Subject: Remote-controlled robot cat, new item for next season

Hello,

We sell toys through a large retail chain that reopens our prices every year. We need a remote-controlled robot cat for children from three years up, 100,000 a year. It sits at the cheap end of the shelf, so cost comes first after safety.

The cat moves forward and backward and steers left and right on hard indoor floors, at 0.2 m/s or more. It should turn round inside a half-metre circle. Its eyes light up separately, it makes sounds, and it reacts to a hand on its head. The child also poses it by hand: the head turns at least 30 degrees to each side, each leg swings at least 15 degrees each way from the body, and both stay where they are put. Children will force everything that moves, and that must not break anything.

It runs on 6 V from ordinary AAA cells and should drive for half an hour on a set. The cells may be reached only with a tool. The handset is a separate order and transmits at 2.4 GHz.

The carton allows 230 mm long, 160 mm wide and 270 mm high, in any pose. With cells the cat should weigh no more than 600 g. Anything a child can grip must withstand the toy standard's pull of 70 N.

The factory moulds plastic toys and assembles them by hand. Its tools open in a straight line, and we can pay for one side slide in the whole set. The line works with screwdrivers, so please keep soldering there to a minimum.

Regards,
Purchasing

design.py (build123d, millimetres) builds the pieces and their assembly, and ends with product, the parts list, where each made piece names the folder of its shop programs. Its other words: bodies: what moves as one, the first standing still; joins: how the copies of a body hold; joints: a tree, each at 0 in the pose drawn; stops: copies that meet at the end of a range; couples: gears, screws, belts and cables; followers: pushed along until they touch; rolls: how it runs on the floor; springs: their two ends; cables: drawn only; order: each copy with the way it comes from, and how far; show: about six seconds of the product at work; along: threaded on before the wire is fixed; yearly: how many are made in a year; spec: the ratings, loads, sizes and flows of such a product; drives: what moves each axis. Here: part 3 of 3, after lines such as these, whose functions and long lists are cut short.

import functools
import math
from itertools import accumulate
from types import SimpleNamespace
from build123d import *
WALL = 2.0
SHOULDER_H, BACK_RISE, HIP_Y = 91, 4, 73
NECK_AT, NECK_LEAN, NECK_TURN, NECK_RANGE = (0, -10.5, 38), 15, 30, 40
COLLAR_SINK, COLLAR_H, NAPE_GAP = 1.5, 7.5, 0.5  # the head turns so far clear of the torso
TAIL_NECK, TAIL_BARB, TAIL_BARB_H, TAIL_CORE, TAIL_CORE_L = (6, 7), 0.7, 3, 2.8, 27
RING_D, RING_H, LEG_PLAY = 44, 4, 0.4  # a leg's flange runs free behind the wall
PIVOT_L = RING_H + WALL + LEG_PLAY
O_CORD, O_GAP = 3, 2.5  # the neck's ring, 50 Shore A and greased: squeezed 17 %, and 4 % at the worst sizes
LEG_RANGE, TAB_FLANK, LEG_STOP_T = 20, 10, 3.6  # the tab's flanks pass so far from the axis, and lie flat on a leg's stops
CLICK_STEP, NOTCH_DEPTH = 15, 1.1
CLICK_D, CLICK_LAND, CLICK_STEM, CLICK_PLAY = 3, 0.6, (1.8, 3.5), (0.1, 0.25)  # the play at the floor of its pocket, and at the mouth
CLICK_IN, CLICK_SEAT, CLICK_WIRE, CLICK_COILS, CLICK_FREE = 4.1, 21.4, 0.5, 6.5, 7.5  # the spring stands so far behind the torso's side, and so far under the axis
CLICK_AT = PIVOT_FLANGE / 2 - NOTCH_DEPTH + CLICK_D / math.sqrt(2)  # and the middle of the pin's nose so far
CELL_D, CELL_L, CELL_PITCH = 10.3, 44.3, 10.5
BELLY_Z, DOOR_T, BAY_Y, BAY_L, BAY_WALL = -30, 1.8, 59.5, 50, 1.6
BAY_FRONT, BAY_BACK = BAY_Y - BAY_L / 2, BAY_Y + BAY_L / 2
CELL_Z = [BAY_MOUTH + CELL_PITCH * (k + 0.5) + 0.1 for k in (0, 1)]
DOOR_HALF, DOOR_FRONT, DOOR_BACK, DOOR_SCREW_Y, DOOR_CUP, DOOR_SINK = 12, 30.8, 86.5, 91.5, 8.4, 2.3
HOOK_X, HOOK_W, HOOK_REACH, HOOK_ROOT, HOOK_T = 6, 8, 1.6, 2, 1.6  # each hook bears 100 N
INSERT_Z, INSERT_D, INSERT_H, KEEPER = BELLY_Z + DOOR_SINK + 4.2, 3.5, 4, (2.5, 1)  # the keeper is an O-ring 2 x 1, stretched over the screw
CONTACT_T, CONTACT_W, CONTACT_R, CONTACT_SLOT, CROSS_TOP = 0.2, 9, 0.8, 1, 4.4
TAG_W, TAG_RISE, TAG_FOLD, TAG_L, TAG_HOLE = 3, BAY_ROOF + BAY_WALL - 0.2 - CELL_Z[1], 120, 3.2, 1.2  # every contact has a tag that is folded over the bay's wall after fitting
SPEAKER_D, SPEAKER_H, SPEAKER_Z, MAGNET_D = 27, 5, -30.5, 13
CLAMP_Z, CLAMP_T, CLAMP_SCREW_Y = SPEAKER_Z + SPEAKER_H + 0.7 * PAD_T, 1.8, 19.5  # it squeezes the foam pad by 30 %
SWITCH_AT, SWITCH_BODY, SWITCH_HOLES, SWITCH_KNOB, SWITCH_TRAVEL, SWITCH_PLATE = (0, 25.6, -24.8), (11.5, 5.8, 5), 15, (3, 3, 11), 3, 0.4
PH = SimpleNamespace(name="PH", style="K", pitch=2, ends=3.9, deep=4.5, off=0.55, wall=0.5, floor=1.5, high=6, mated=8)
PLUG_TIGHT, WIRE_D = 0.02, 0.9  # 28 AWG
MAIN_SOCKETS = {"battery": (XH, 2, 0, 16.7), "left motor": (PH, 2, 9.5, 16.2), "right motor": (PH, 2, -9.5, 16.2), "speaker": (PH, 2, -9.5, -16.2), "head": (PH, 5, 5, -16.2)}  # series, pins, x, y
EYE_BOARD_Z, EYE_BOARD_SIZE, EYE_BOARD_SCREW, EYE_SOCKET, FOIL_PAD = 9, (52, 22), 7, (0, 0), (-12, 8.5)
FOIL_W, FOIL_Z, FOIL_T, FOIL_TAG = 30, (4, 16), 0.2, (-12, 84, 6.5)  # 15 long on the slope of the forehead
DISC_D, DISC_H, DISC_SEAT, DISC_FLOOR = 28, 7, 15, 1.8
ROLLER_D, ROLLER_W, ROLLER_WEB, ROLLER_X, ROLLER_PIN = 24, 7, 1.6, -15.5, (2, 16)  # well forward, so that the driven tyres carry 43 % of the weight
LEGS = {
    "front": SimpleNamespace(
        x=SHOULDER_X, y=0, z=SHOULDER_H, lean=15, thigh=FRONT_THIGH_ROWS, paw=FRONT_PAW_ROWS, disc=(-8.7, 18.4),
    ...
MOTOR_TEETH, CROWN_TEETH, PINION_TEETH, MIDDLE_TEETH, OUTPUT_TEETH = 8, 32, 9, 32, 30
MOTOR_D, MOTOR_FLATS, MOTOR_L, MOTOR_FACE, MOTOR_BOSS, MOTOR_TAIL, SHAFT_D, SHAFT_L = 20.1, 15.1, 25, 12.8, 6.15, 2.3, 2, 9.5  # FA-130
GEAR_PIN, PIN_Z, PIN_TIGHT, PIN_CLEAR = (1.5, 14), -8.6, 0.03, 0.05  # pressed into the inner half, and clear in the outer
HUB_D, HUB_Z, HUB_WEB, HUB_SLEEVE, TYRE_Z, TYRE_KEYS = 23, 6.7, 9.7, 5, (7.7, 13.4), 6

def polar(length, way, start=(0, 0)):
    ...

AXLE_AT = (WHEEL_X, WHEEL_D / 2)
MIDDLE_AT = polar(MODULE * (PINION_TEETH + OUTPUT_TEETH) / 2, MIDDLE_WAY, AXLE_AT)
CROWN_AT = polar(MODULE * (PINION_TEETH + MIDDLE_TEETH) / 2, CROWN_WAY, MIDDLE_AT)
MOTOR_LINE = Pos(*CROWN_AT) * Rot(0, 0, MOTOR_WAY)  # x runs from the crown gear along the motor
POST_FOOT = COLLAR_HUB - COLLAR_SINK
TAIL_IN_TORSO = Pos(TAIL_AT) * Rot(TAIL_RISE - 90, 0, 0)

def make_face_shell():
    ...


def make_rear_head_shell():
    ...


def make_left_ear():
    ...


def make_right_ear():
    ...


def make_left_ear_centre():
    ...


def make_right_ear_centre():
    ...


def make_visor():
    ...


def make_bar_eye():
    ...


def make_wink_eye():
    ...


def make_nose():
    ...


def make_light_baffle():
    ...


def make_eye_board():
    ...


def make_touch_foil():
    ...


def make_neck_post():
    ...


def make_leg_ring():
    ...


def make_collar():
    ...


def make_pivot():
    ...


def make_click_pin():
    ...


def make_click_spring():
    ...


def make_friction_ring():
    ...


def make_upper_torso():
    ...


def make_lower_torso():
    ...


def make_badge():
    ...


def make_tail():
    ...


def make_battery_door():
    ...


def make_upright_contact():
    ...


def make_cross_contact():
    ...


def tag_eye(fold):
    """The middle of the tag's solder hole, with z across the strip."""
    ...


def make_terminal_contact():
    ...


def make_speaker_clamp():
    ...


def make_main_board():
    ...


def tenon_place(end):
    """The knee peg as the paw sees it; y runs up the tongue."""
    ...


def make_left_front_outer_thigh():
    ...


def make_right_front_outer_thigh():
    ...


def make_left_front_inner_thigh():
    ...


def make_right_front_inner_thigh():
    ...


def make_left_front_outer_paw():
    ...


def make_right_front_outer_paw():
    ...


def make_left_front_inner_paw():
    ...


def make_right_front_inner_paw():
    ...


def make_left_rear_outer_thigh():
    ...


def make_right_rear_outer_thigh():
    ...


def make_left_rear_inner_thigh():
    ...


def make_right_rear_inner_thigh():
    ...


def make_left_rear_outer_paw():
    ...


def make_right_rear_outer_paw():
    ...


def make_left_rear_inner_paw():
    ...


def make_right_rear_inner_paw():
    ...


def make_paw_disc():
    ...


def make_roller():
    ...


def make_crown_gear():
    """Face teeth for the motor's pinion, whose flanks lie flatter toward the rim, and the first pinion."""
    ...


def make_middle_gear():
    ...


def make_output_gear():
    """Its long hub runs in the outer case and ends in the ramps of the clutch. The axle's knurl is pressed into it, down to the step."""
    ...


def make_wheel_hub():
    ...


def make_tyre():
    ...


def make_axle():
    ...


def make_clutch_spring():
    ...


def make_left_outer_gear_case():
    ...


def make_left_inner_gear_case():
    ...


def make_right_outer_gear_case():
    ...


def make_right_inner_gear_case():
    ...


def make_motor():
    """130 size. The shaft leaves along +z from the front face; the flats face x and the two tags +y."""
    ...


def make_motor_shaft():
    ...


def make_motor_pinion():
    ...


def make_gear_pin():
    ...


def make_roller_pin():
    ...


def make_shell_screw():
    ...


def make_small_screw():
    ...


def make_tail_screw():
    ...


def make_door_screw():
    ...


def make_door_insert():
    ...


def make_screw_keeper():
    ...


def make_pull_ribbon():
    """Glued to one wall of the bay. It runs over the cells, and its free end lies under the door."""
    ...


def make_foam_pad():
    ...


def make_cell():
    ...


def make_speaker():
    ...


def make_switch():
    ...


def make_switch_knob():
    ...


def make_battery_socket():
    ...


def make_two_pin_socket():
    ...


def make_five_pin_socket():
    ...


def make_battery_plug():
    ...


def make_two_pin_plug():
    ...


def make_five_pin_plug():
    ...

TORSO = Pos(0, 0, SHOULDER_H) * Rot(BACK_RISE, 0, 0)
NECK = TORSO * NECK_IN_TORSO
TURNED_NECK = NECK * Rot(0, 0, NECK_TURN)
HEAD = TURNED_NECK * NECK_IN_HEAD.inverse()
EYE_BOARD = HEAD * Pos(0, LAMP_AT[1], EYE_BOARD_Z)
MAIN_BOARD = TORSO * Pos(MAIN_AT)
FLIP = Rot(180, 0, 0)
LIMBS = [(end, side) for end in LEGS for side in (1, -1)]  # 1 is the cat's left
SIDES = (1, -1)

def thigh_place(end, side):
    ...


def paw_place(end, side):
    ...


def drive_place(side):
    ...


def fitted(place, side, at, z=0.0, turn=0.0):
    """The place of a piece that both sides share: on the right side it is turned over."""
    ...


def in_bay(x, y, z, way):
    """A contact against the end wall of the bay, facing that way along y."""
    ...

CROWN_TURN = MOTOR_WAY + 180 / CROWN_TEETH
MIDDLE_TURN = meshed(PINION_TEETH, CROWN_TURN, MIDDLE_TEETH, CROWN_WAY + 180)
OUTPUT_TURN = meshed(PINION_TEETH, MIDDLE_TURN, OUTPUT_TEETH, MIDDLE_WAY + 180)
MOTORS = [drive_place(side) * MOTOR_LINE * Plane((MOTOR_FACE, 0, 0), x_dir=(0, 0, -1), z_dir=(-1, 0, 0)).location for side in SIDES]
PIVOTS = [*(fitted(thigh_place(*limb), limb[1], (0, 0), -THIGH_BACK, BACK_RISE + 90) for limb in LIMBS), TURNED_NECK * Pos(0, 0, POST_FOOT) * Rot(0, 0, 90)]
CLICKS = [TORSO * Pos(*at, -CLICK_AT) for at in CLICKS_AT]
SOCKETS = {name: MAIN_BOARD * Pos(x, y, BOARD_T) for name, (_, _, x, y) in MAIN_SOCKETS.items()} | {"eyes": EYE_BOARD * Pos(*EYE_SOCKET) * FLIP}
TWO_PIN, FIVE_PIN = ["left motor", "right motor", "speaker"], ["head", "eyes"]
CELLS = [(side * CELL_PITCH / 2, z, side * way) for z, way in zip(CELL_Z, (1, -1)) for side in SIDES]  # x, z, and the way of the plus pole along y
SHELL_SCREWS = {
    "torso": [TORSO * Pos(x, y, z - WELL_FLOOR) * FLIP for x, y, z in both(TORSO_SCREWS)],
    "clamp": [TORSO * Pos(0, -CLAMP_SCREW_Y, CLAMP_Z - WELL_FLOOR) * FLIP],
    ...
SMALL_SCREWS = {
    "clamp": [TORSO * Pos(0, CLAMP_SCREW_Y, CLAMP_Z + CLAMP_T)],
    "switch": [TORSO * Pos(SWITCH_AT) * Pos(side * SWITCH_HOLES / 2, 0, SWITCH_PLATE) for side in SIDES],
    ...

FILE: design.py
if __name__ == "__main__":
    shell_screw, small_screw, cell, gear_pin, roller_pin = make_shell_screw(), make_small_screw(), make_cell(), make_gear_pin(), make_roller_pin()
    pivot, click_pin, click_spring, leg_ring, paw_disc, roller = make_pivot(), make_click_pin(), make_click_spring(), make_leg_ring(), make_paw_disc(), make_roller()
    motor, motor_shaft, motor_pinion, crown_gear, middle_gear, output_gear = make_motor(), make_motor_shaft(), make_motor_pinion(), make_crown_gear(), make_middle_gear(), make_output_gear()
    axle, clutch_spring, wheel_hub, tyre = make_axle(), make_clutch_spring(), make_wheel_hub(), make_tyre()
    upright_contact, terminal_contact = make_upright_contact(), make_terminal_contact()
    two_pin_socket, five_pin_socket, two_pin_plug, five_pin_plug = make_two_pin_socket(), make_five_pin_socket(), make_two_pin_plug(), make_five_pin_plug()
    assembly = Compound(children=[
        TORSO * make_lower_torso(),  # Lower torso-1
        TORSO * make_upper_torso(),  # Upper torso-1
        TORSO * make_badge(),  # Badge-1
        TORSO * TAIL_IN_TORSO * make_tail(),  # Tail-1
        TORSO * TAIL_IN_TORSO * Pos(0, 0, -WALL - TAIL_BARB_H) * FLIP * make_tail_screw(),  # Tail screw-1
        TORSO * Pos(0, 0, BELLY_Z) * make_battery_door(),  # Battery door-1
        TORSO * Pos(0, DOOR_SCREW_Y, BELLY_Z + DOOR_SINK) * FLIP * make_door_screw(),  # Door screw-1
        TORSO * Pos(0, DOOR_SCREW_Y, BELLY_Z + DOOR_SINK + 1.7 + KEEPER[1] / 2) * make_screw_keeper(),  # Screw keeper-1
        TORSO * Pos(0, DOOR_SCREW_Y, INSERT_Z + INSERT_H) * make_door_insert(),  # Door insert-1
        TORSO * Pos(0, BAY_Y) * make_pull_ribbon(),  # Pull ribbon-1
        *[in_bay(side * CELL_PITCH / 2, BAY_BACK, sum(CELL_Z) / 2, -1) * upright_contact for side in SIDES],  # Upright contact
        *[in_bay(side * CELL_PITCH / 2, BAY_FRONT, CELL_Z[1], 1) * terminal_contact for side in SIDES],  # Terminal contact
        in_bay(0, BAY_FRONT, CELL_Z[0], 1) * make_cross_contact(),  # Cross contact-1
        *[TORSO * Pos(x, BAY_Y - way * CELL_L / 2, z) * Rot(-90 * way, 0, 0) * cell for x, z, way in CELLS],  # Cell
        TORSO * Pos(SWITCH_AT) * make_switch(),  # Switch-1
        TORSO * Pos(SWITCH_AT) * Pos(SWITCH_TRAVEL / 2, 0) * make_switch_knob(),  # Switch knob-1
        TORSO * Pos(0, 0, SPEAKER_Z) * make_speaker(),  # Speaker-1
        TORSO * Pos(0, 0, SPEAKER_Z + SPEAKER_H) * make_foam_pad(),  # Foam pad-1
        TORSO * Pos(0, 0, CLAMP_Z) * make_speaker_clamp(),  # Speaker clamp-1
        MAIN_BOARD * make_main_board(),  # Main board-1
        SOCKETS["battery"] * make_battery_socket(),  # Battery socket-1
        SOCKETS["battery"] * make_battery_plug(),  # Battery plug-1
        *[SOCKETS[name] * two_pin_socket for name in TWO_PIN],  # Two-pin socket
        *[SOCKETS[name] * two_pin_plug for name in TWO_PIN],  # Two-pin plug
        *[SOCKETS[name] * five_pin_socket for name in FIVE_PIN],  # Five-pin socket
        *[SOCKETS[name] * five_pin_plug for name in FIVE_PIN],  # Five-pin plug
        HEAD * make_face_shell(),  # Face shell-1
        HEAD * make_rear_head_shell(),  # Rear head shell-1
        HEAD * make_left_ear(),  # Left ear-1
        HEAD * make_right_ear(),  # Right ear-1
        HEAD * make_left_ear_centre(),  # Left ear centre-1
        HEAD * make_right_ear_centre(),  # Right ear centre-1
        HEAD * make_visor(),  # Visor-1
        HEAD * make_bar_eye(),  # Bar eye-1
        HEAD * make_wink_eye(),  # Wink eye-1
        HEAD * make_nose(),  # Nose-1
        HEAD * make_light_baffle(),  # Light baffle-1
        EYE_BOARD * make_eye_board(),  # Eye board-1
        HEAD * make_touch_foil(),  # Touch foil-1
        TURNED_NECK * Pos(0, 0, POST_FOOT) * make_neck_post(),  # Neck post-1
        TURNED_NECK * Pos(0, 0, -COLLAR_SINK) * make_collar(),  # Collar-1
        *[place * pivot for place in PIVOTS],  # Pivot
        PIVOTS[4] * Pos(0, 0, O_GAP / 2 - PIVOT_L) * make_friction_ring(),  # Friction ring-1
        *[place * click_pin for place in CLICKS],  # Click pin
        *[place * Pos(0, 0, CLICK_AT - CLICK_SEAT) * click_spring for place in CLICKS],  # Click spring
        *[place * Pos(0, 0, -RING_H) * leg_ring for place in PIVOTS[:4]],  # Leg ring
        thigh_place("front", 1) * make_left_front_outer_thigh(),  # Left front outer thigh-1
        thigh_place("front", 1) * make_left_front_inner_thigh(),  # Left front inner thigh-1
        paw_place("front", 1) * make_left_front_outer_paw(),  # Left front outer paw-1
        paw_place("front", 1) * make_left_front_inner_paw(),  # Left front inner paw-1
        thigh_place("front", -1) * make_right_front_outer_thigh(),  # Right front outer thigh-1
        thigh_place("front", -1) * make_right_front_inner_thigh(),  # Right front inner thigh-1
        paw_place("front", -1) * make_right_front_outer_paw(),  # Right front outer paw-1
        paw_place("front", -1) * make_right_front_inner_paw(),  # Right front inner paw-1
        thigh_place("rear", 1) * make_left_rear_outer_thigh(),  # Left rear outer thigh-1
        thigh_place("rear", 1) * make_left_rear_inner_thigh(),  # Left rear inner thigh-1
        paw_place("rear", 1) * make_left_rear_outer_paw(),  # Left rear outer paw-1
        paw_place("rear", 1) * make_left_rear_inner_paw(),  # Left rear inner paw-1
        thigh_place("rear", -1) * make_right_rear_outer_thigh(),  # Right rear outer thigh-1
        thigh_place("rear", -1) * make_right_rear_inner_thigh(),  # Right rear inner thigh-1
        paw_place("rear", -1) * make_right_rear_outer_paw(),  # Right rear outer paw-1
        paw_place("rear", -1) * make_right_rear_inner_paw(),  # Right rear inner paw-1
        *[fitted(paw_place(end, side), side, LEGS[end].disc, DISC_SEAT) * paw_disc for end, side in LIMBS],  # Paw disc
        *[paw_place("front", side) * Pos(ROLLER_X, ROLLER_D / 2) * roller for side in SIDES],  # Roller
        *[paw_place("front", side) * Pos(ROLLER_X, ROLLER_D / 2, -ROLLER_PIN[1] / 2) * roller_pin for side in SIDES],  # Roller pin
        drive_place(1) * make_left_outer_gear_case(),  # Left outer gear case-1
        drive_place(1) * make_left_inner_gear_case(),  # Left inner gear case-1
        drive_place(-1) * make_right_outer_gear_case(),  # Right outer gear case-1
        drive_place(-1) * make_right_inner_gear_case(),  # Right inner gear case-1
        *[place * motor for place in MOTORS],  # Motor
        *[place * motor_shaft for place in MOTORS],  # Motor shaft
        *[place * motor_pinion for place in MOTORS],  # Motor pinion
        *[fitted(drive_place(side), side, CROWN_AT, 0, CROWN_TURN) * crown_gear for side in SIDES],  # Crown gear
        *[fitted(drive_place(side), side, MIDDLE_AT, 0, MIDDLE_TURN) * middle_gear for side in SIDES],  # Middle gear
        *[fitted(drive_place(side), side, at, PIN_Z) * gear_pin for side in SIDES for at in (CROWN_AT, MIDDLE_AT)],  # Gear pin
        *[fitted(drive_place(side), side, AXLE_AT, 0, OUTPUT_TURN) * output_gear for side in SIDES],  # Output gear
        *[fitted(drive_place(side), side, AXLE_AT) * axle for side in SIDES],  # Axle
        *[fitted(drive_place(side), side, AXLE_AT, HUB_WEB) * clutch_spring for side in SIDES],  # Clutch spring
        *[fitted(drive_place(side), side, AXLE_AT, 0, OUTPUT_TURN) * wheel_hub for side in SIDES],  # Wheel hub
        *[fitted(drive_place(side), side, AXLE_AT, 0, OUTPUT_TURN) * tyre for side in SIDES],  # Tyre

        *[place * shell_screw for places in SHELL_SCREWS.values() for place in places],  # Shell screw
        *[place * small_screw for places in SMALL_SCREWS.values() for place in places],  # Small screw
    ])


# ---------------------------------------------------------------- the product

PINK, RED, BLACK, WHITE = "#f9b9b8 plastic", "#ee1c25 plastic", "#111111 plastic", "#f2f0e6 plastic"
HAND = {1: "Left", -1: "Right"}


def made(name, material, finish, **more):
    return {name: {"folder": name.lower().replace(" ", "_"), "material": material, "finish": finish, **more}}


def bought(name, what, **more):
    return {name: {"bought": what, **more}}


def copies(name, count):
    return [f"{name}-{k}" for k in range(1, count + 1)]


def numbered(name, screws):
    """The names of the screws, by what they hold."""
    ends = accumulate(map(len, screws.values()))
    return {job: copies(name, end)[-len(places):] for (job, places), end in zip(screws.items(), ends)}


def way(place, *local):
    return tuple(Vector(tuple((place * Pos(*local)).position)) - place.position)


def point(place, *local):
    return tuple((place * Pos(*local)).position)


def shell_of(end, side, which):
    return f"{HAND[side]} {end} {which}-1"


def put(what, direction=None, travel=30):
    what = what if isinstance(what, list) else [what]
    return {"put": what, "from": direction, "travel": travel} if direction else {"put": what}


def via(body, place, at, heading):
    return [body, point(place, *at), way(place, *Vector(heading).normalized())]


def lead(colour, *points):
    return {"d": WIRE_D, "finish": f"{colour} plastic", "through": list(points)}


def on_torso(at, heading):
    return via("torso", TORSO, at, heading)


def at_plug(name, pole, heading, over=0.0, behind=0.0):
    """Where a lead meets its plug on the main board, or passes over or behind it."""
    series, pins = MAIN_SOCKETS[name][:2]
    return via("torso", SOCKETS[name], ((pole - (pins - 1) / 2) * series.pitch, behind - series.off, series.mated + over), heading)


SHELL_NAMES, SMALL_NAMES = numbered("Shell screw", SHELL_SCREWS), numbered("Small screw", SMALL_SCREWS)
MOTOR_NAME = "130-size brushed DC motor 3-6 V 1.5 W"
SWITCH_NAME = "miniature slide switch, holes 15 apart, 30 V 2 A"
UP, DOWN, AHEAD, BEHIND, NECK_UP, NECK_DOWN = way(TORSO, 0, 0, 1), way(TORSO, 0, 0, -1), way(HEAD, 0, 0, 1), way(HEAD, 0, 0, -1), way(NECK, 0, 0, 1), way(NECK, 0, 0, -1)

pieces = {}
for name in ("Lower torso", "Upper torso", "Battery door", "Face shell", "Rear head shell", "Left ear", "Right ear", "Neck post"):
    pieces |= made(name, "ABS", PINK)
for end, side in LIMBS:
    for which in ("outer thigh", "inner thigh", "outer paw", "inner paw"):
        pieces |= made(shell_of(end, side, which)[:-2], "ABS", PINK)
for name in ("Badge", "Visor", "Nose", "Left ear centre", "Right ear centre", "Light baffle", "Speaker clamp"):
    pieces |= made(name, "ABS", BLACK)
for name in ("Collar", "Leg ring", "Paw disc"):
    pieces |= made(name, "ABS", RED)
for name in ("Pivot", "Roller", "Crown gear", "Output gear"):
    pieces |= made(name, "acetal (POM)", WHITE)
for name in ("Middle gear", "Wheel hub", "Left outer gear case", "Left inner gear case", "Right outer gear case", "Right inner gear case"):
    pieces |= made(name, "PA6", WHITE)
for name in ("Bar eye", "Wink eye"):
    pieces |= made(name, "PC", "#e4e4f0 plastic")
for name in ("Upright contact", "Cross contact", "Terminal contact"):
    pieces |= made(name, "stainless spring steel 301", "nickel", flexible=True, set=True)
pieces |= made("Tail", "TPE", BLACK) | made("Tyre", "TPE", "#2a2a2a plastic") | made("Main board", "FR4", "FR4") | made("Eye board", "FR4", "FR4")
pieces |= made("Axle", "cold-heading steel C10C", "nickel") | made("Clutch spring", "spring steel", "steel")
pieces |= made("Click pin", "cold-heading steel C10C", "nickel") | made("Click spring", "spring steel", "steel")
pieces |= bought("Shell screw", "TAPPING 2.6x8") | bought("Small screw", "TAPPING 2.2x6.5") | bought("Tail screw", "TAPPING 4.2x19")
pieces |= bought("Door screw", "ISO7045 M2.5x8") | bought("Door insert", "INSERT M2.5x4") | bought("Screw keeper", "O-ring 2 x 1", material="rubber", finish="black rubber", grams=0.01)
pieces |= bought("Cell", "CELL AAA", grams=11.5) | bought("Friction ring", "ORING 20x3")  # of 50 Shore A
pieces |= bought("Gear pin", "ISO2338 1.5x14") | bought("Roller pin", "ISO2338 2x16")
pieces |= bought("Motor", MOTOR_NAME, material="steel", finish="zinc steel", grams=17) | bought("Motor shaft", MOTOR_NAME, material="steel", finish="steel", grams=0.8)
pieces |= bought("Motor pinion", "pinion, 8 teeth, module 0.5, for a 2 mm shaft", material="acetal (POM)", finish=WHITE, grams=0.1)
pieces |= bought("Switch", SWITCH_NAME, material="steel", finish="nickel", grams=1) | bought("Switch knob", SWITCH_NAME, material="PA6", finish=BLACK, grams=0.1)
pieces |= bought("Speaker", "speaker 27 mm 32 ohm 0.5 W", material="steel", finish="zinc steel", grams=6)
pieces |= bought("Foam pad", "self-adhesive foam pad 12 x 2", material="foam", finish="black rubber", grams=0.02)
pieces |= bought("Pull ribbon", "satin ribbon 10 wide, heat-cut", material="fabric", finish=RED, grams=0.1, flexible=True)
pieces |= bought("Touch foil", "self-adhesive copper foil 30 x 15", material="copper", finish="copper", grams=0.3, flexible=True)
for word, pins in (("Two", 2), ("Five", 5)):
    pieces |= bought(f"{word}-pin socket", f"JST B{pins}B-PH-K header 2 A", material="PA6", finish=WHITE, grams=0.08 * pins)
    pieces |= bought(f"{word}-pin plug", f"JST PHR-{pins} plug 2 A", material="PA6", finish=WHITE, grams=0.06 * pins)
pieces |= bought("Battery socket", "JST B2B-XH-A header 3 A", material="PA6", finish=WHITE, grams=0.25) | bought("Battery plug", "JST XHP-2 plug 3 A", material="PA6", finish=WHITE, grams=0.2)

bodies = {
    "torso": ["Lower torso-1"],
    "switch": ["Switch knob-1"],
    "head": [
        *(f"{name}-1" for name in ("Face shell", "Rear head shell", "Left ear", "Right ear", "Left ear centre", "Right ear centre", "Visor", "Bar eye", "Wink eye", "Nose", "Light baffle", "Eye board", "Touch foil", "Neck post", "Collar")),
        "Pivot-5", "Friction ring-1", "Five-pin socket-2", "Five-pin plug-2", *SHELL_NAMES["head"], *SMALL_NAMES["nose"], *SMALL_NAMES["baffle"], *SMALL_NAMES["eye board"], *SMALL_NAMES["pivot", 5],
    ],
}
joints = [
    {"name": "neck", "type": "hinge", "on": "torso", "moves": "head", "at": point(NECK), "axis": NECK_UP, "range": [-NECK_RANGE - NECK_TURN, NECK_RANGE - NECK_TURN], "holds_by": ["Friction ring-1", "Upper torso-1"]},
    {"name": "power", "type": "slide", "on": "torso", "moves": "switch", "at": point(TORSO, *SWITCH_AT), "axis": [1, 0, 0], "range": [-SWITCH_TRAVEL, 0], "holds_by": ["Switch knob-1", "Switch-1"]},
]
stops = [{"joint": "neck", "at": at, "between": ["Pivot-5", "Upper torso-1"]} for at in joints[0]["range"]]
stops += [{"joint": "power", "at": at, "between": ["Switch knob-1", "Switch-1"]} for at in joints[1]["range"]]
joins = [
    ["Tail-1", "Upper torso-1", "snap"], ["Touch foil-1", "Face shell-1", "glue"], ["Foam pad-1", "Speaker-1", "glue"], ["Pull ribbon-1", "Lower torso-1", "glue"],
    *([tagged, "Lower torso-1", "stake"] for tagged in [*copies("Terminal contact", 2), *copies("Upright contact", 2), "Cross contact-1"]),  # the tag is folded over the wall, not upset
    ["Door insert-1", "Lower torso-1", "press"],  # pressed in hot, so that the plastic flows into its knurls
    ["Left ear centre-1", "Left ear-1", "glue"], ["Right ear centre-1", "Right ear-1", "glue"],
    *([socket_, "Main board-1", "solder"] for socket_ in ["Battery socket-1", *copies("Two-pin socket", 3), "Five-pin socket-1"]), ["Five-pin socket-2", "Eye board-1", "solder"],
    *([f"{kind} plug-{k}", f"{kind} socket-{k}", "press"] for kind, count in (("Battery", 1), ("Two-pin", 3), ("Five-pin", 2)) for k in range(1, count + 1)),  # held by their detents and contacts, and pulled by hand
]
couples, drives, wheels, followers, springs, order = [], [], [], [], [], []

for k, (end, side) in enumerate(LIMBS, 1):
    hand, n, out, inward = HAND[side].lower(), SIDES.index(side) + 1, [side, 0, 0], [-side, 0, 0]
    leg, joint = f"{hand} {end} leg", f"{hand} {'shoulder' if end == 'front' else 'hip'}"
    outer, inner, outer_foot, inner_foot = (shell_of(end, side, which) for which in ("outer thigh", "inner thigh", "outer paw", "inner paw"))
    bodies[leg] = [outer, inner, outer_foot, inner_foot, f"Pivot-{k}", f"Leg ring-{k}", f"Paw disc-{k}", *SHELL_NAMES["thigh", end, side], *SHELL_NAMES["knee", end, side], *SHELL_NAMES["paw", end, side], *SMALL_NAMES["pivot", k], *SMALL_NAMES["disc", end, side]]
    joints.append({"name": joint, "type": "hinge", "on": "torso", "moves": leg, "at": point(PIVOTS[k - 1]), "axis": [1, 0, 0], "range": [-LEG_RANGE, LEG_RANGE], "holds_by": [f"Click pin-{k}", f"Pivot-{k}"], "lifted": True})  # a leg is posed with the cat in hand
    stops += [{"joint": joint, "at": at, "between": [f"Pivot-{k}", "Upper torso-1"]} for at in (-LEG_RANGE, LEG_RANGE)]
    click, place = f"{joint} click", CLICKS[k - 1]
    bodies[click] = [f"Click pin-{k}"]
    joints.append({"name": click, "type": "slide", "on": "torso", "moves": click, "at": point(place), "axis": UP, "range": [-0.7, 0.1]})
    followers.append({"joint": click, "between": [f"Click pin-{k}", f"Pivot-{k}"], "toward": 1})
    springs.append({"copy": f"Click spring-{k}", "from": ["torso", point(place, 0, 0, CLICK_AT - CLICK_SEAT)], "to": [click, point(place, 0, 0, -CLICK_LAND)]})
    if end == "front":
        bodies[leg].append(f"Roller pin-{n}")
        bodies[f"{hand} roller"] = [f"Roller-{n}"]
        joints.append({"name": f"{hand} roller", "type": "hinge", "on": leg, "moves": f"{hand} roller", "at": point(paw_place(end, side), ROLLER_X, ROLLER_D / 2), "axis": [1, 0, 0]})
        wheels.append([f"{hand} roller", f"Roller-{n}"])
        running_gear = [put(f"Roller pin-{n}", inward), put(f"Roller-{n}", inward)]
    else:
        lid, case, pins = f"{HAND[side]} outer gear case-1", f"{HAND[side]} inner gear case-1", copies("Gear pin", 2 * n)[-2:]
        bodies[leg] += [case, lid, f"Motor-{n}", *pins, *SMALL_NAMES["case", side]]
        bodies[f"{hand} wheel"] = [f"{name}-{n}" for name in ("Axle", "Output gear", "Clutch spring", "Wheel hub", "Tyre")]
        bodies |= {f"{hand} middle gear": [f"Middle gear-{n}"], f"{hand} crown gear": [f"Crown gear-{n}"], f"{hand} rotor": [f"Motor shaft-{n}", f"Motor pinion-{n}"]}
        joints += [{"name": f"{hand} {name}", "type": "hinge", "on": leg, "moves": f"{hand} {name}", "at": point(drive_place(side), *at), "axis": [1, 0, 0]} for name, at in (("wheel", AXLE_AT), ("middle gear", MIDDLE_AT), ("crown gear", CROWN_AT))]
        joints.append({"name": f"{hand} rotor", "type": "hinge", "on": leg, "moves": f"{hand} rotor", "at": point(MOTORS[n - 1]), "axis": way(MOTORS[n - 1], 0, 0, -1)})
        couples += [
            {"follows": f"{hand} middle gear", "drive": f"{hand} wheel", "ratio": -OUTPUT_TEETH / PINION_TEETH, "between": [f"Middle gear-{n}", f"Output gear-{n}"]},
            {"follows": f"{hand} crown gear", "drive": f"{hand} middle gear", "ratio": -MIDDLE_TEETH / PINION_TEETH, "between": [f"Crown gear-{n}", f"Middle gear-{n}"]},
            {"follows": f"{hand} rotor", "drive": f"{hand} crown gear", "ratio": side * CROWN_TEETH / MOTOR_TEETH, "between": [f"Motor pinion-{n}", f"Crown gear-{n}"]},
        ]
        # 0.7 mN m at 8000 rpm, through 47.4 to 1 at 65 %; the clutch ratchets at 33 mN m
        drives.append({"joint": f"{hand} wheel", "by": [f"Motor-{n}", f"Motor shaft-{n}"], "rated": 0.021, "peak": 0.033, "speed": 1010})
        joins += [[f"Motor pinion-{n}", f"Motor shaft-{n}", "press"], [f"Output gear-{n}", f"Axle-{n}", "press"], [f"Tyre-{n}", f"Wheel hub-{n}", "press"], *([pin_, case, "press"] for pin_ in pins)]
        wheels.append([f"{hand} wheel", f"Tyre-{n}"])
        order += [
            {"group": f"{hand} wheel", "steps": [put(f"Axle-{n}"), put(f"Clutch spring-{n}", inward), put(f"Wheel hub-{n}", inward), put(f"Tyre-{n}", out)]},
            {"group": f"{hand} lid", "steps": [put(lid), put(f"Output gear-{n}", inward), put(f"@{hand} wheel", out)]},
            {"group": f"{hand} motor", "steps": [put([f"Motor-{n}", f"Motor shaft-{n}"]), put(f"Motor pinion-{n}", way(MOTORS[n - 1], 0, 0, 1))]},
            {"group": f"{hand} drive", "steps": [
                put(case), put(pins, out), put(f"Crown gear-{n}", out), put(f"@{hand} motor", out), put(f"Middle gear-{n}", out), put(f"@{hand} lid", out), put(SMALL_NAMES["case", side], inward),
            ]},
        ]
        running_gear = [put(f"@{hand} drive", inward, 45)]
    order.append({"group": leg, "steps": [
        put(outer_foot), put(f"Paw disc-{k}", out), put(SMALL_NAMES["disc", end, side], inward), *running_gear, put(outer, inward, 45), put(SHELL_NAMES["knee", end, side], inward),
        put(inner, inward, 45), put(SHELL_NAMES["thigh", end, side], inward), put(inner_foot, inward, 45), put(SHELL_NAMES["paw", end, side], inward),
        put(f"Leg ring-{k}", inward), put(f"Pivot-{k}", inward), put(SMALL_NAMES["pivot", k], inward),
    ]})

order += [
    {"group": "eye board", "steps": [put("Eye board-1"), put("Five-pin socket-2", BEHIND)]},
    {"group": "face", "steps": [
        put("Face shell-1"), put("Touch foil-1", BEHIND, 40), put("Nose-1", AHEAD), put(SMALL_NAMES["nose"], BEHIND, 45), put("Visor-1", BEHIND, 50), put(["Bar eye-1", "Wink eye-1"], BEHIND, 50), put("Light baffle-1", BEHIND, 50), put(SMALL_NAMES["baffle"], BEHIND),
        put("@eye board", BEHIND), put(SMALL_NAMES["eye board"], BEHIND), put("Five-pin plug-2", BEHIND),
    ]},
    {"group": "head", "steps": [
        put("Rear head shell-1"), put(["Left ear-1", "Right ear-1"], AHEAD), put(["Left ear centre-1", "Right ear centre-1"], AHEAD), put("Neck post-1", AHEAD, 40), put("@face", AHEAD, 40), put(SHELL_NAMES["head"], BEHIND, 60),
    ]},
    {"group": "back", "steps": [
        put("Upper torso-1"), put("Tail-1", way(TORSO * TAIL_IN_TORSO, 0, 0, 1)), put("Tail screw-1", way(TORSO * TAIL_IN_TORSO, 0, 0, -1), 50), put("Collar-1", NECK_UP), put("@head", NECK_UP, 40), put("Friction ring-1", NECK_DOWN, 60), put("Pivot-5", NECK_DOWN, 60), put(SMALL_NAMES["pivot", 5], NECK_DOWN, 60),
    ]},
    {"group": "main board", "steps": [put("Main board-1"), put(["Battery socket-1", *copies("Two-pin socket", 3), "Five-pin socket-1"], UP)]},
    put("Lower torso-1"), put([*copies("Upright contact", 2), *copies("Terminal contact", 2)], DOWN, 40), put("Cross contact-1", DOWN), put("Pull ribbon-1", DOWN), put("Door insert-1", UP, 45),
    put(["Switch-1", "Switch knob-1"], UP, 50), put(SMALL_NAMES["switch"], UP, 50), put("Speaker-1", UP, 50), put("Foam pad-1", UP, 50), put("Speaker clamp-1", UP, 50), put(SMALL_NAMES["clamp"], UP, 50), put(SHELL_NAMES["clamp"], DOWN),
    put("@main board", UP), put(SMALL_NAMES["main board"], UP), put("Badge-1", UP), put(copies("Click spring", 4), UP), put(copies("Click pin", 4), UP),
    *({"put": [f"@{HAND[side].lower()} {end} leg"], "path": [way(TORSO, 0, 0, 21), [side * 60, 0, 0]]} for end, side in LIMBS),
    put(["Battery plug-1", *copies("Two-pin plug", 3), "Five-pin plug-1"], UP), put("@back", UP, 45), put(SHELL_NAMES["torso"], DOWN, 60),
    *(put(cell_, DOWN, 40) for cell_ in copies("Cell", 4)[::-1]),
    put("Screw keeper-1", DOWN),  # screw and keeper are put on the door first, and stay with it
    {"put": ["Battery door-1"], "turn": {"at": point(TORSO, 0, DOOR_FRONT, BELLY_Z), "axis": [-1, 0, 0], "angle": 8}, "path": [way(TORSO, 0, HOOK_REACH, -0.2), way(TORSO, 0, 0, -15)]}, put("Door screw-1", DOWN),
]

RISE, FALL, FORE, AFT = (0, 0, 1), (0, 0, -1), (0, -1, 0), (0, 1, 0)
DUCT_Y, SWITCH_PIN = 30, (SWITCH_AT[1] + 0.8, SWITCH_AT[2] + SWITCH_BODY[2] + 1.5)
TAGS = [in_bay(side * CELL_PITCH / 2, BAY_FRONT, CELL_Z[1], 1) * tag_eye(TAG_FOLD) for side in SIDES]  # plus, minus

# Supply: four AAA cells in series, 6 V and 1.5 A at most, through the slide switch, a 1.1 A resettable fuse and a MOSFET that blocks reversed cells, to rail VM.
# VM, 6 V: one bridge of AO3400A and AO3401A (4 A) a motor (0.2 A running, 0.4 A when the clutch ratchets; two leads through each hip),
# a third for the speaker (0.5 W, 0.19 A at the peaks, two leads) and, behind a Schottky diode and 220 uF, the low-dropout regulator.
# +3V3, 0.5 A from the SPX3819: ATtiny1614, XN297L receiver, WTN6170 voice chip and eye board (0.07 A in all).
# With both motors starting on half-spent cells VM falls to 3.1 V and this rail to 2.7, above the 2.4 that its chips need.
# Five leads through the neck: +3V3, ground, left eye and right eye (20 mA each into the ATtiny), and touch (AT42QT1010, with one lead to the foil in the same shell).
# Motors and speaker come with their leads and plugs, and the neck lead with a plug at each end. Each motor lead is laid into the open knee and thigh;
# the plugs pass through the slots of inner thigh, neck post and pivot.
# The switch stops everything. There is no brake, encoder or fan.
cables = [
    lead("red", via("torso", TAGS[0], (0, 0.8, CONTACT_T), (0, 1, 0)), on_torso((4, DUCT_Y - 0.3, -9.5), FALL), on_torso((3, DUCT_Y, -14.5), FALL), on_torso((3, *SWITCH_PIN), FORE)),
    lead("red", on_torso((0, *SWITCH_PIN), AFT), on_torso((0, DUCT_Y, -14.5), RISE), at_plug("battery", 1, RISE, 1, 6.5), at_plug("battery", 1, FORE, 4.3, 3.25), at_plug("battery", 1, FALL, 1), at_plug("battery", 1, FALL)),
    lead("black", via("torso", TAGS[1], (0, 0.8, CONTACT_T), RISE), on_torso((-5, 30.5, 0.8), RISE), on_torso((-2.75, 27.3, 4.8), (0.6, -1, 0)), at_plug("battery", 0, FALL)),
    lead("white", via("head", EYE_BOARD, FOIL_PAD, FALL), via("head", HEAD, (-12.5, 64, 0), AFT), via("head", HEAD, (-12, 75, 4.5), (0, 1, 0.4)), via("head", HEAD, FOIL_TAG, AFT)),
]
for pole, colour in enumerate(("yellow", "grey")):
    x = -SPEAKER_D / 2 + 3 + pole * 0.3
    cables.append(lead(
        colour, on_torso((x, 4 * pole - 2, SPEAKER_Z + 3.2), RISE), on_torso((x + pole, -8, -21 + 1.5 * pole), FORE), at_plug("speaker", pole, RISE, -10, -6.5),
        at_plug("speaker", pole, RISE, 1, -6.5), at_plug("speaker", pole, AFT, 4.3, -3.25), at_plug("speaker", pole, FALL, 1), at_plug("speaker", pole, FALL),
    ))
for pole, colour in enumerate(("red", "black", "green", "blue", "white")):
    bunch, x = polar(1, 72 * pole), (pole - 2) * PH.pitch
    cables.append(lead(
        colour, at_plug("head", pole, RISE), on_torso((4 + x / 2, 2, 8), AFT), on_torso((3 + x / 2, 26, 8), AFT), on_torso((2 + x / 2, 32, 14), RISE),  # a loop, so that the back can be lifted off
        on_torso((1 + x / 2, 26, 20), FORE), on_torso((x / 2, 2, 20), FORE), via("head", TURNED_NECK, (*bunch, -8), RISE), via("head", TURNED_NECK, (*bunch, 8), RISE),
        via("head", HEAD, (x / 2, 36, -15), AFT), via("head", SOCKETS["eyes"], (x, -PH.off, PH.mated + 4), FALL), via("head", SOCKETS["eyes"], (x, -PH.off, PH.mated), FALL),
    ))
for side in SIDES:
    leg, thigh, motor_line = f"{HAND[side].lower()} rear leg", thigh_place("rear", side), drive_place(side) * MOTOR_LINE
    knee = thigh * Pos(0, -LEGS["rear"].z) * tenon_place("rear")
    for pole, colour in enumerate(("red", "blue")):
        apart = (pole - 0.5) * 1.1
        cables.append(lead(
            colour, at_plug(f"{HAND[side].lower()} motor", pole, RISE), on_torso((side * 9.5 + apart, 34, 6), AFT), on_torso((side * 8, 62, 2 + apart), AFT), on_torso((side * 18, HIP_Y, apart), (side, 0, 0)),
            via(leg, thigh, (0, apart, -side), (0, 0, side)), via(leg, thigh, (7, apart - 5, side * 6), (1, -0.8, 0)), via(leg, thigh, (20.5, -22, side * (3.5 + apart)), (0.1, -1, 0)),
            via(leg, knee, (0.5, 6, side * (2.5 + apart)), FORE), via(leg, knee, (-6, -1.2, side * (2.5 + apart)), (-1, -0.05, 0)),
            via(leg, motor_line, (14, -16.4, side * (apart - 2.5)), (1, 0, 0)), via(leg, motor_line, (24, -14.2, side * (3 * apart - 1)), (1, 0.35, 0)), via(leg, motor_line, (MOTOR_FACE + MOTOR_L - 4.9, -11, side * (6 * pole - 3)), (1, 0.3, 0)),
        ))

product = {
    "name": "Remote-controlled robot cat",
    "yearly": 100000,
    "pieces": pieces,
    "bodies": bodies,
    "joins": joins,
    "joints": joints,
    "stops": stops,
    "couples": couples,
    "followers": followers,
    "springs": springs,
    "drives": drives,
    "rolls": {"along": [0, -1, 0], "wheels": wheels},
    "cables": cables,
    "order": order,
    "show": [
        {"light": True, "seconds": 0.5},
        {"move": {"neck": -NECK_TURN, "roll": 250}, "seconds": 1.5},
        {"move": {"neck": -NECK_TURN - NECK_RANGE, "left shoulder": -CLICK_STEP}, "seconds": 1},
        {"move": {"neck": -NECK_TURN, "left shoulder": 0, "right shoulder": -CLICK_STEP}, "seconds": 1},
        {"move": {"right shoulder": 0, "left hip": CLICK_STEP, "right hip": CLICK_STEP}, "seconds": 0.8},
        {"move": {"left hip": 0, "right hip": 0}, "seconds": 0.6},
        {"move": {"neck": 0, "roll": 0}, "seconds": 1.5},
    ],
    "spec": {"grams": 465, "size": [None, 140, 240], "volts": 6, "loads": [{"on": "Tail-1", "newtons": 70, "way": way(TORSO * TAIL_IN_TORSO, 0, 0, 1), "at": point(TORSO * TAIL_IN_TORSO, 0, 0, 10)}]},  # the pull of the toy standard
}
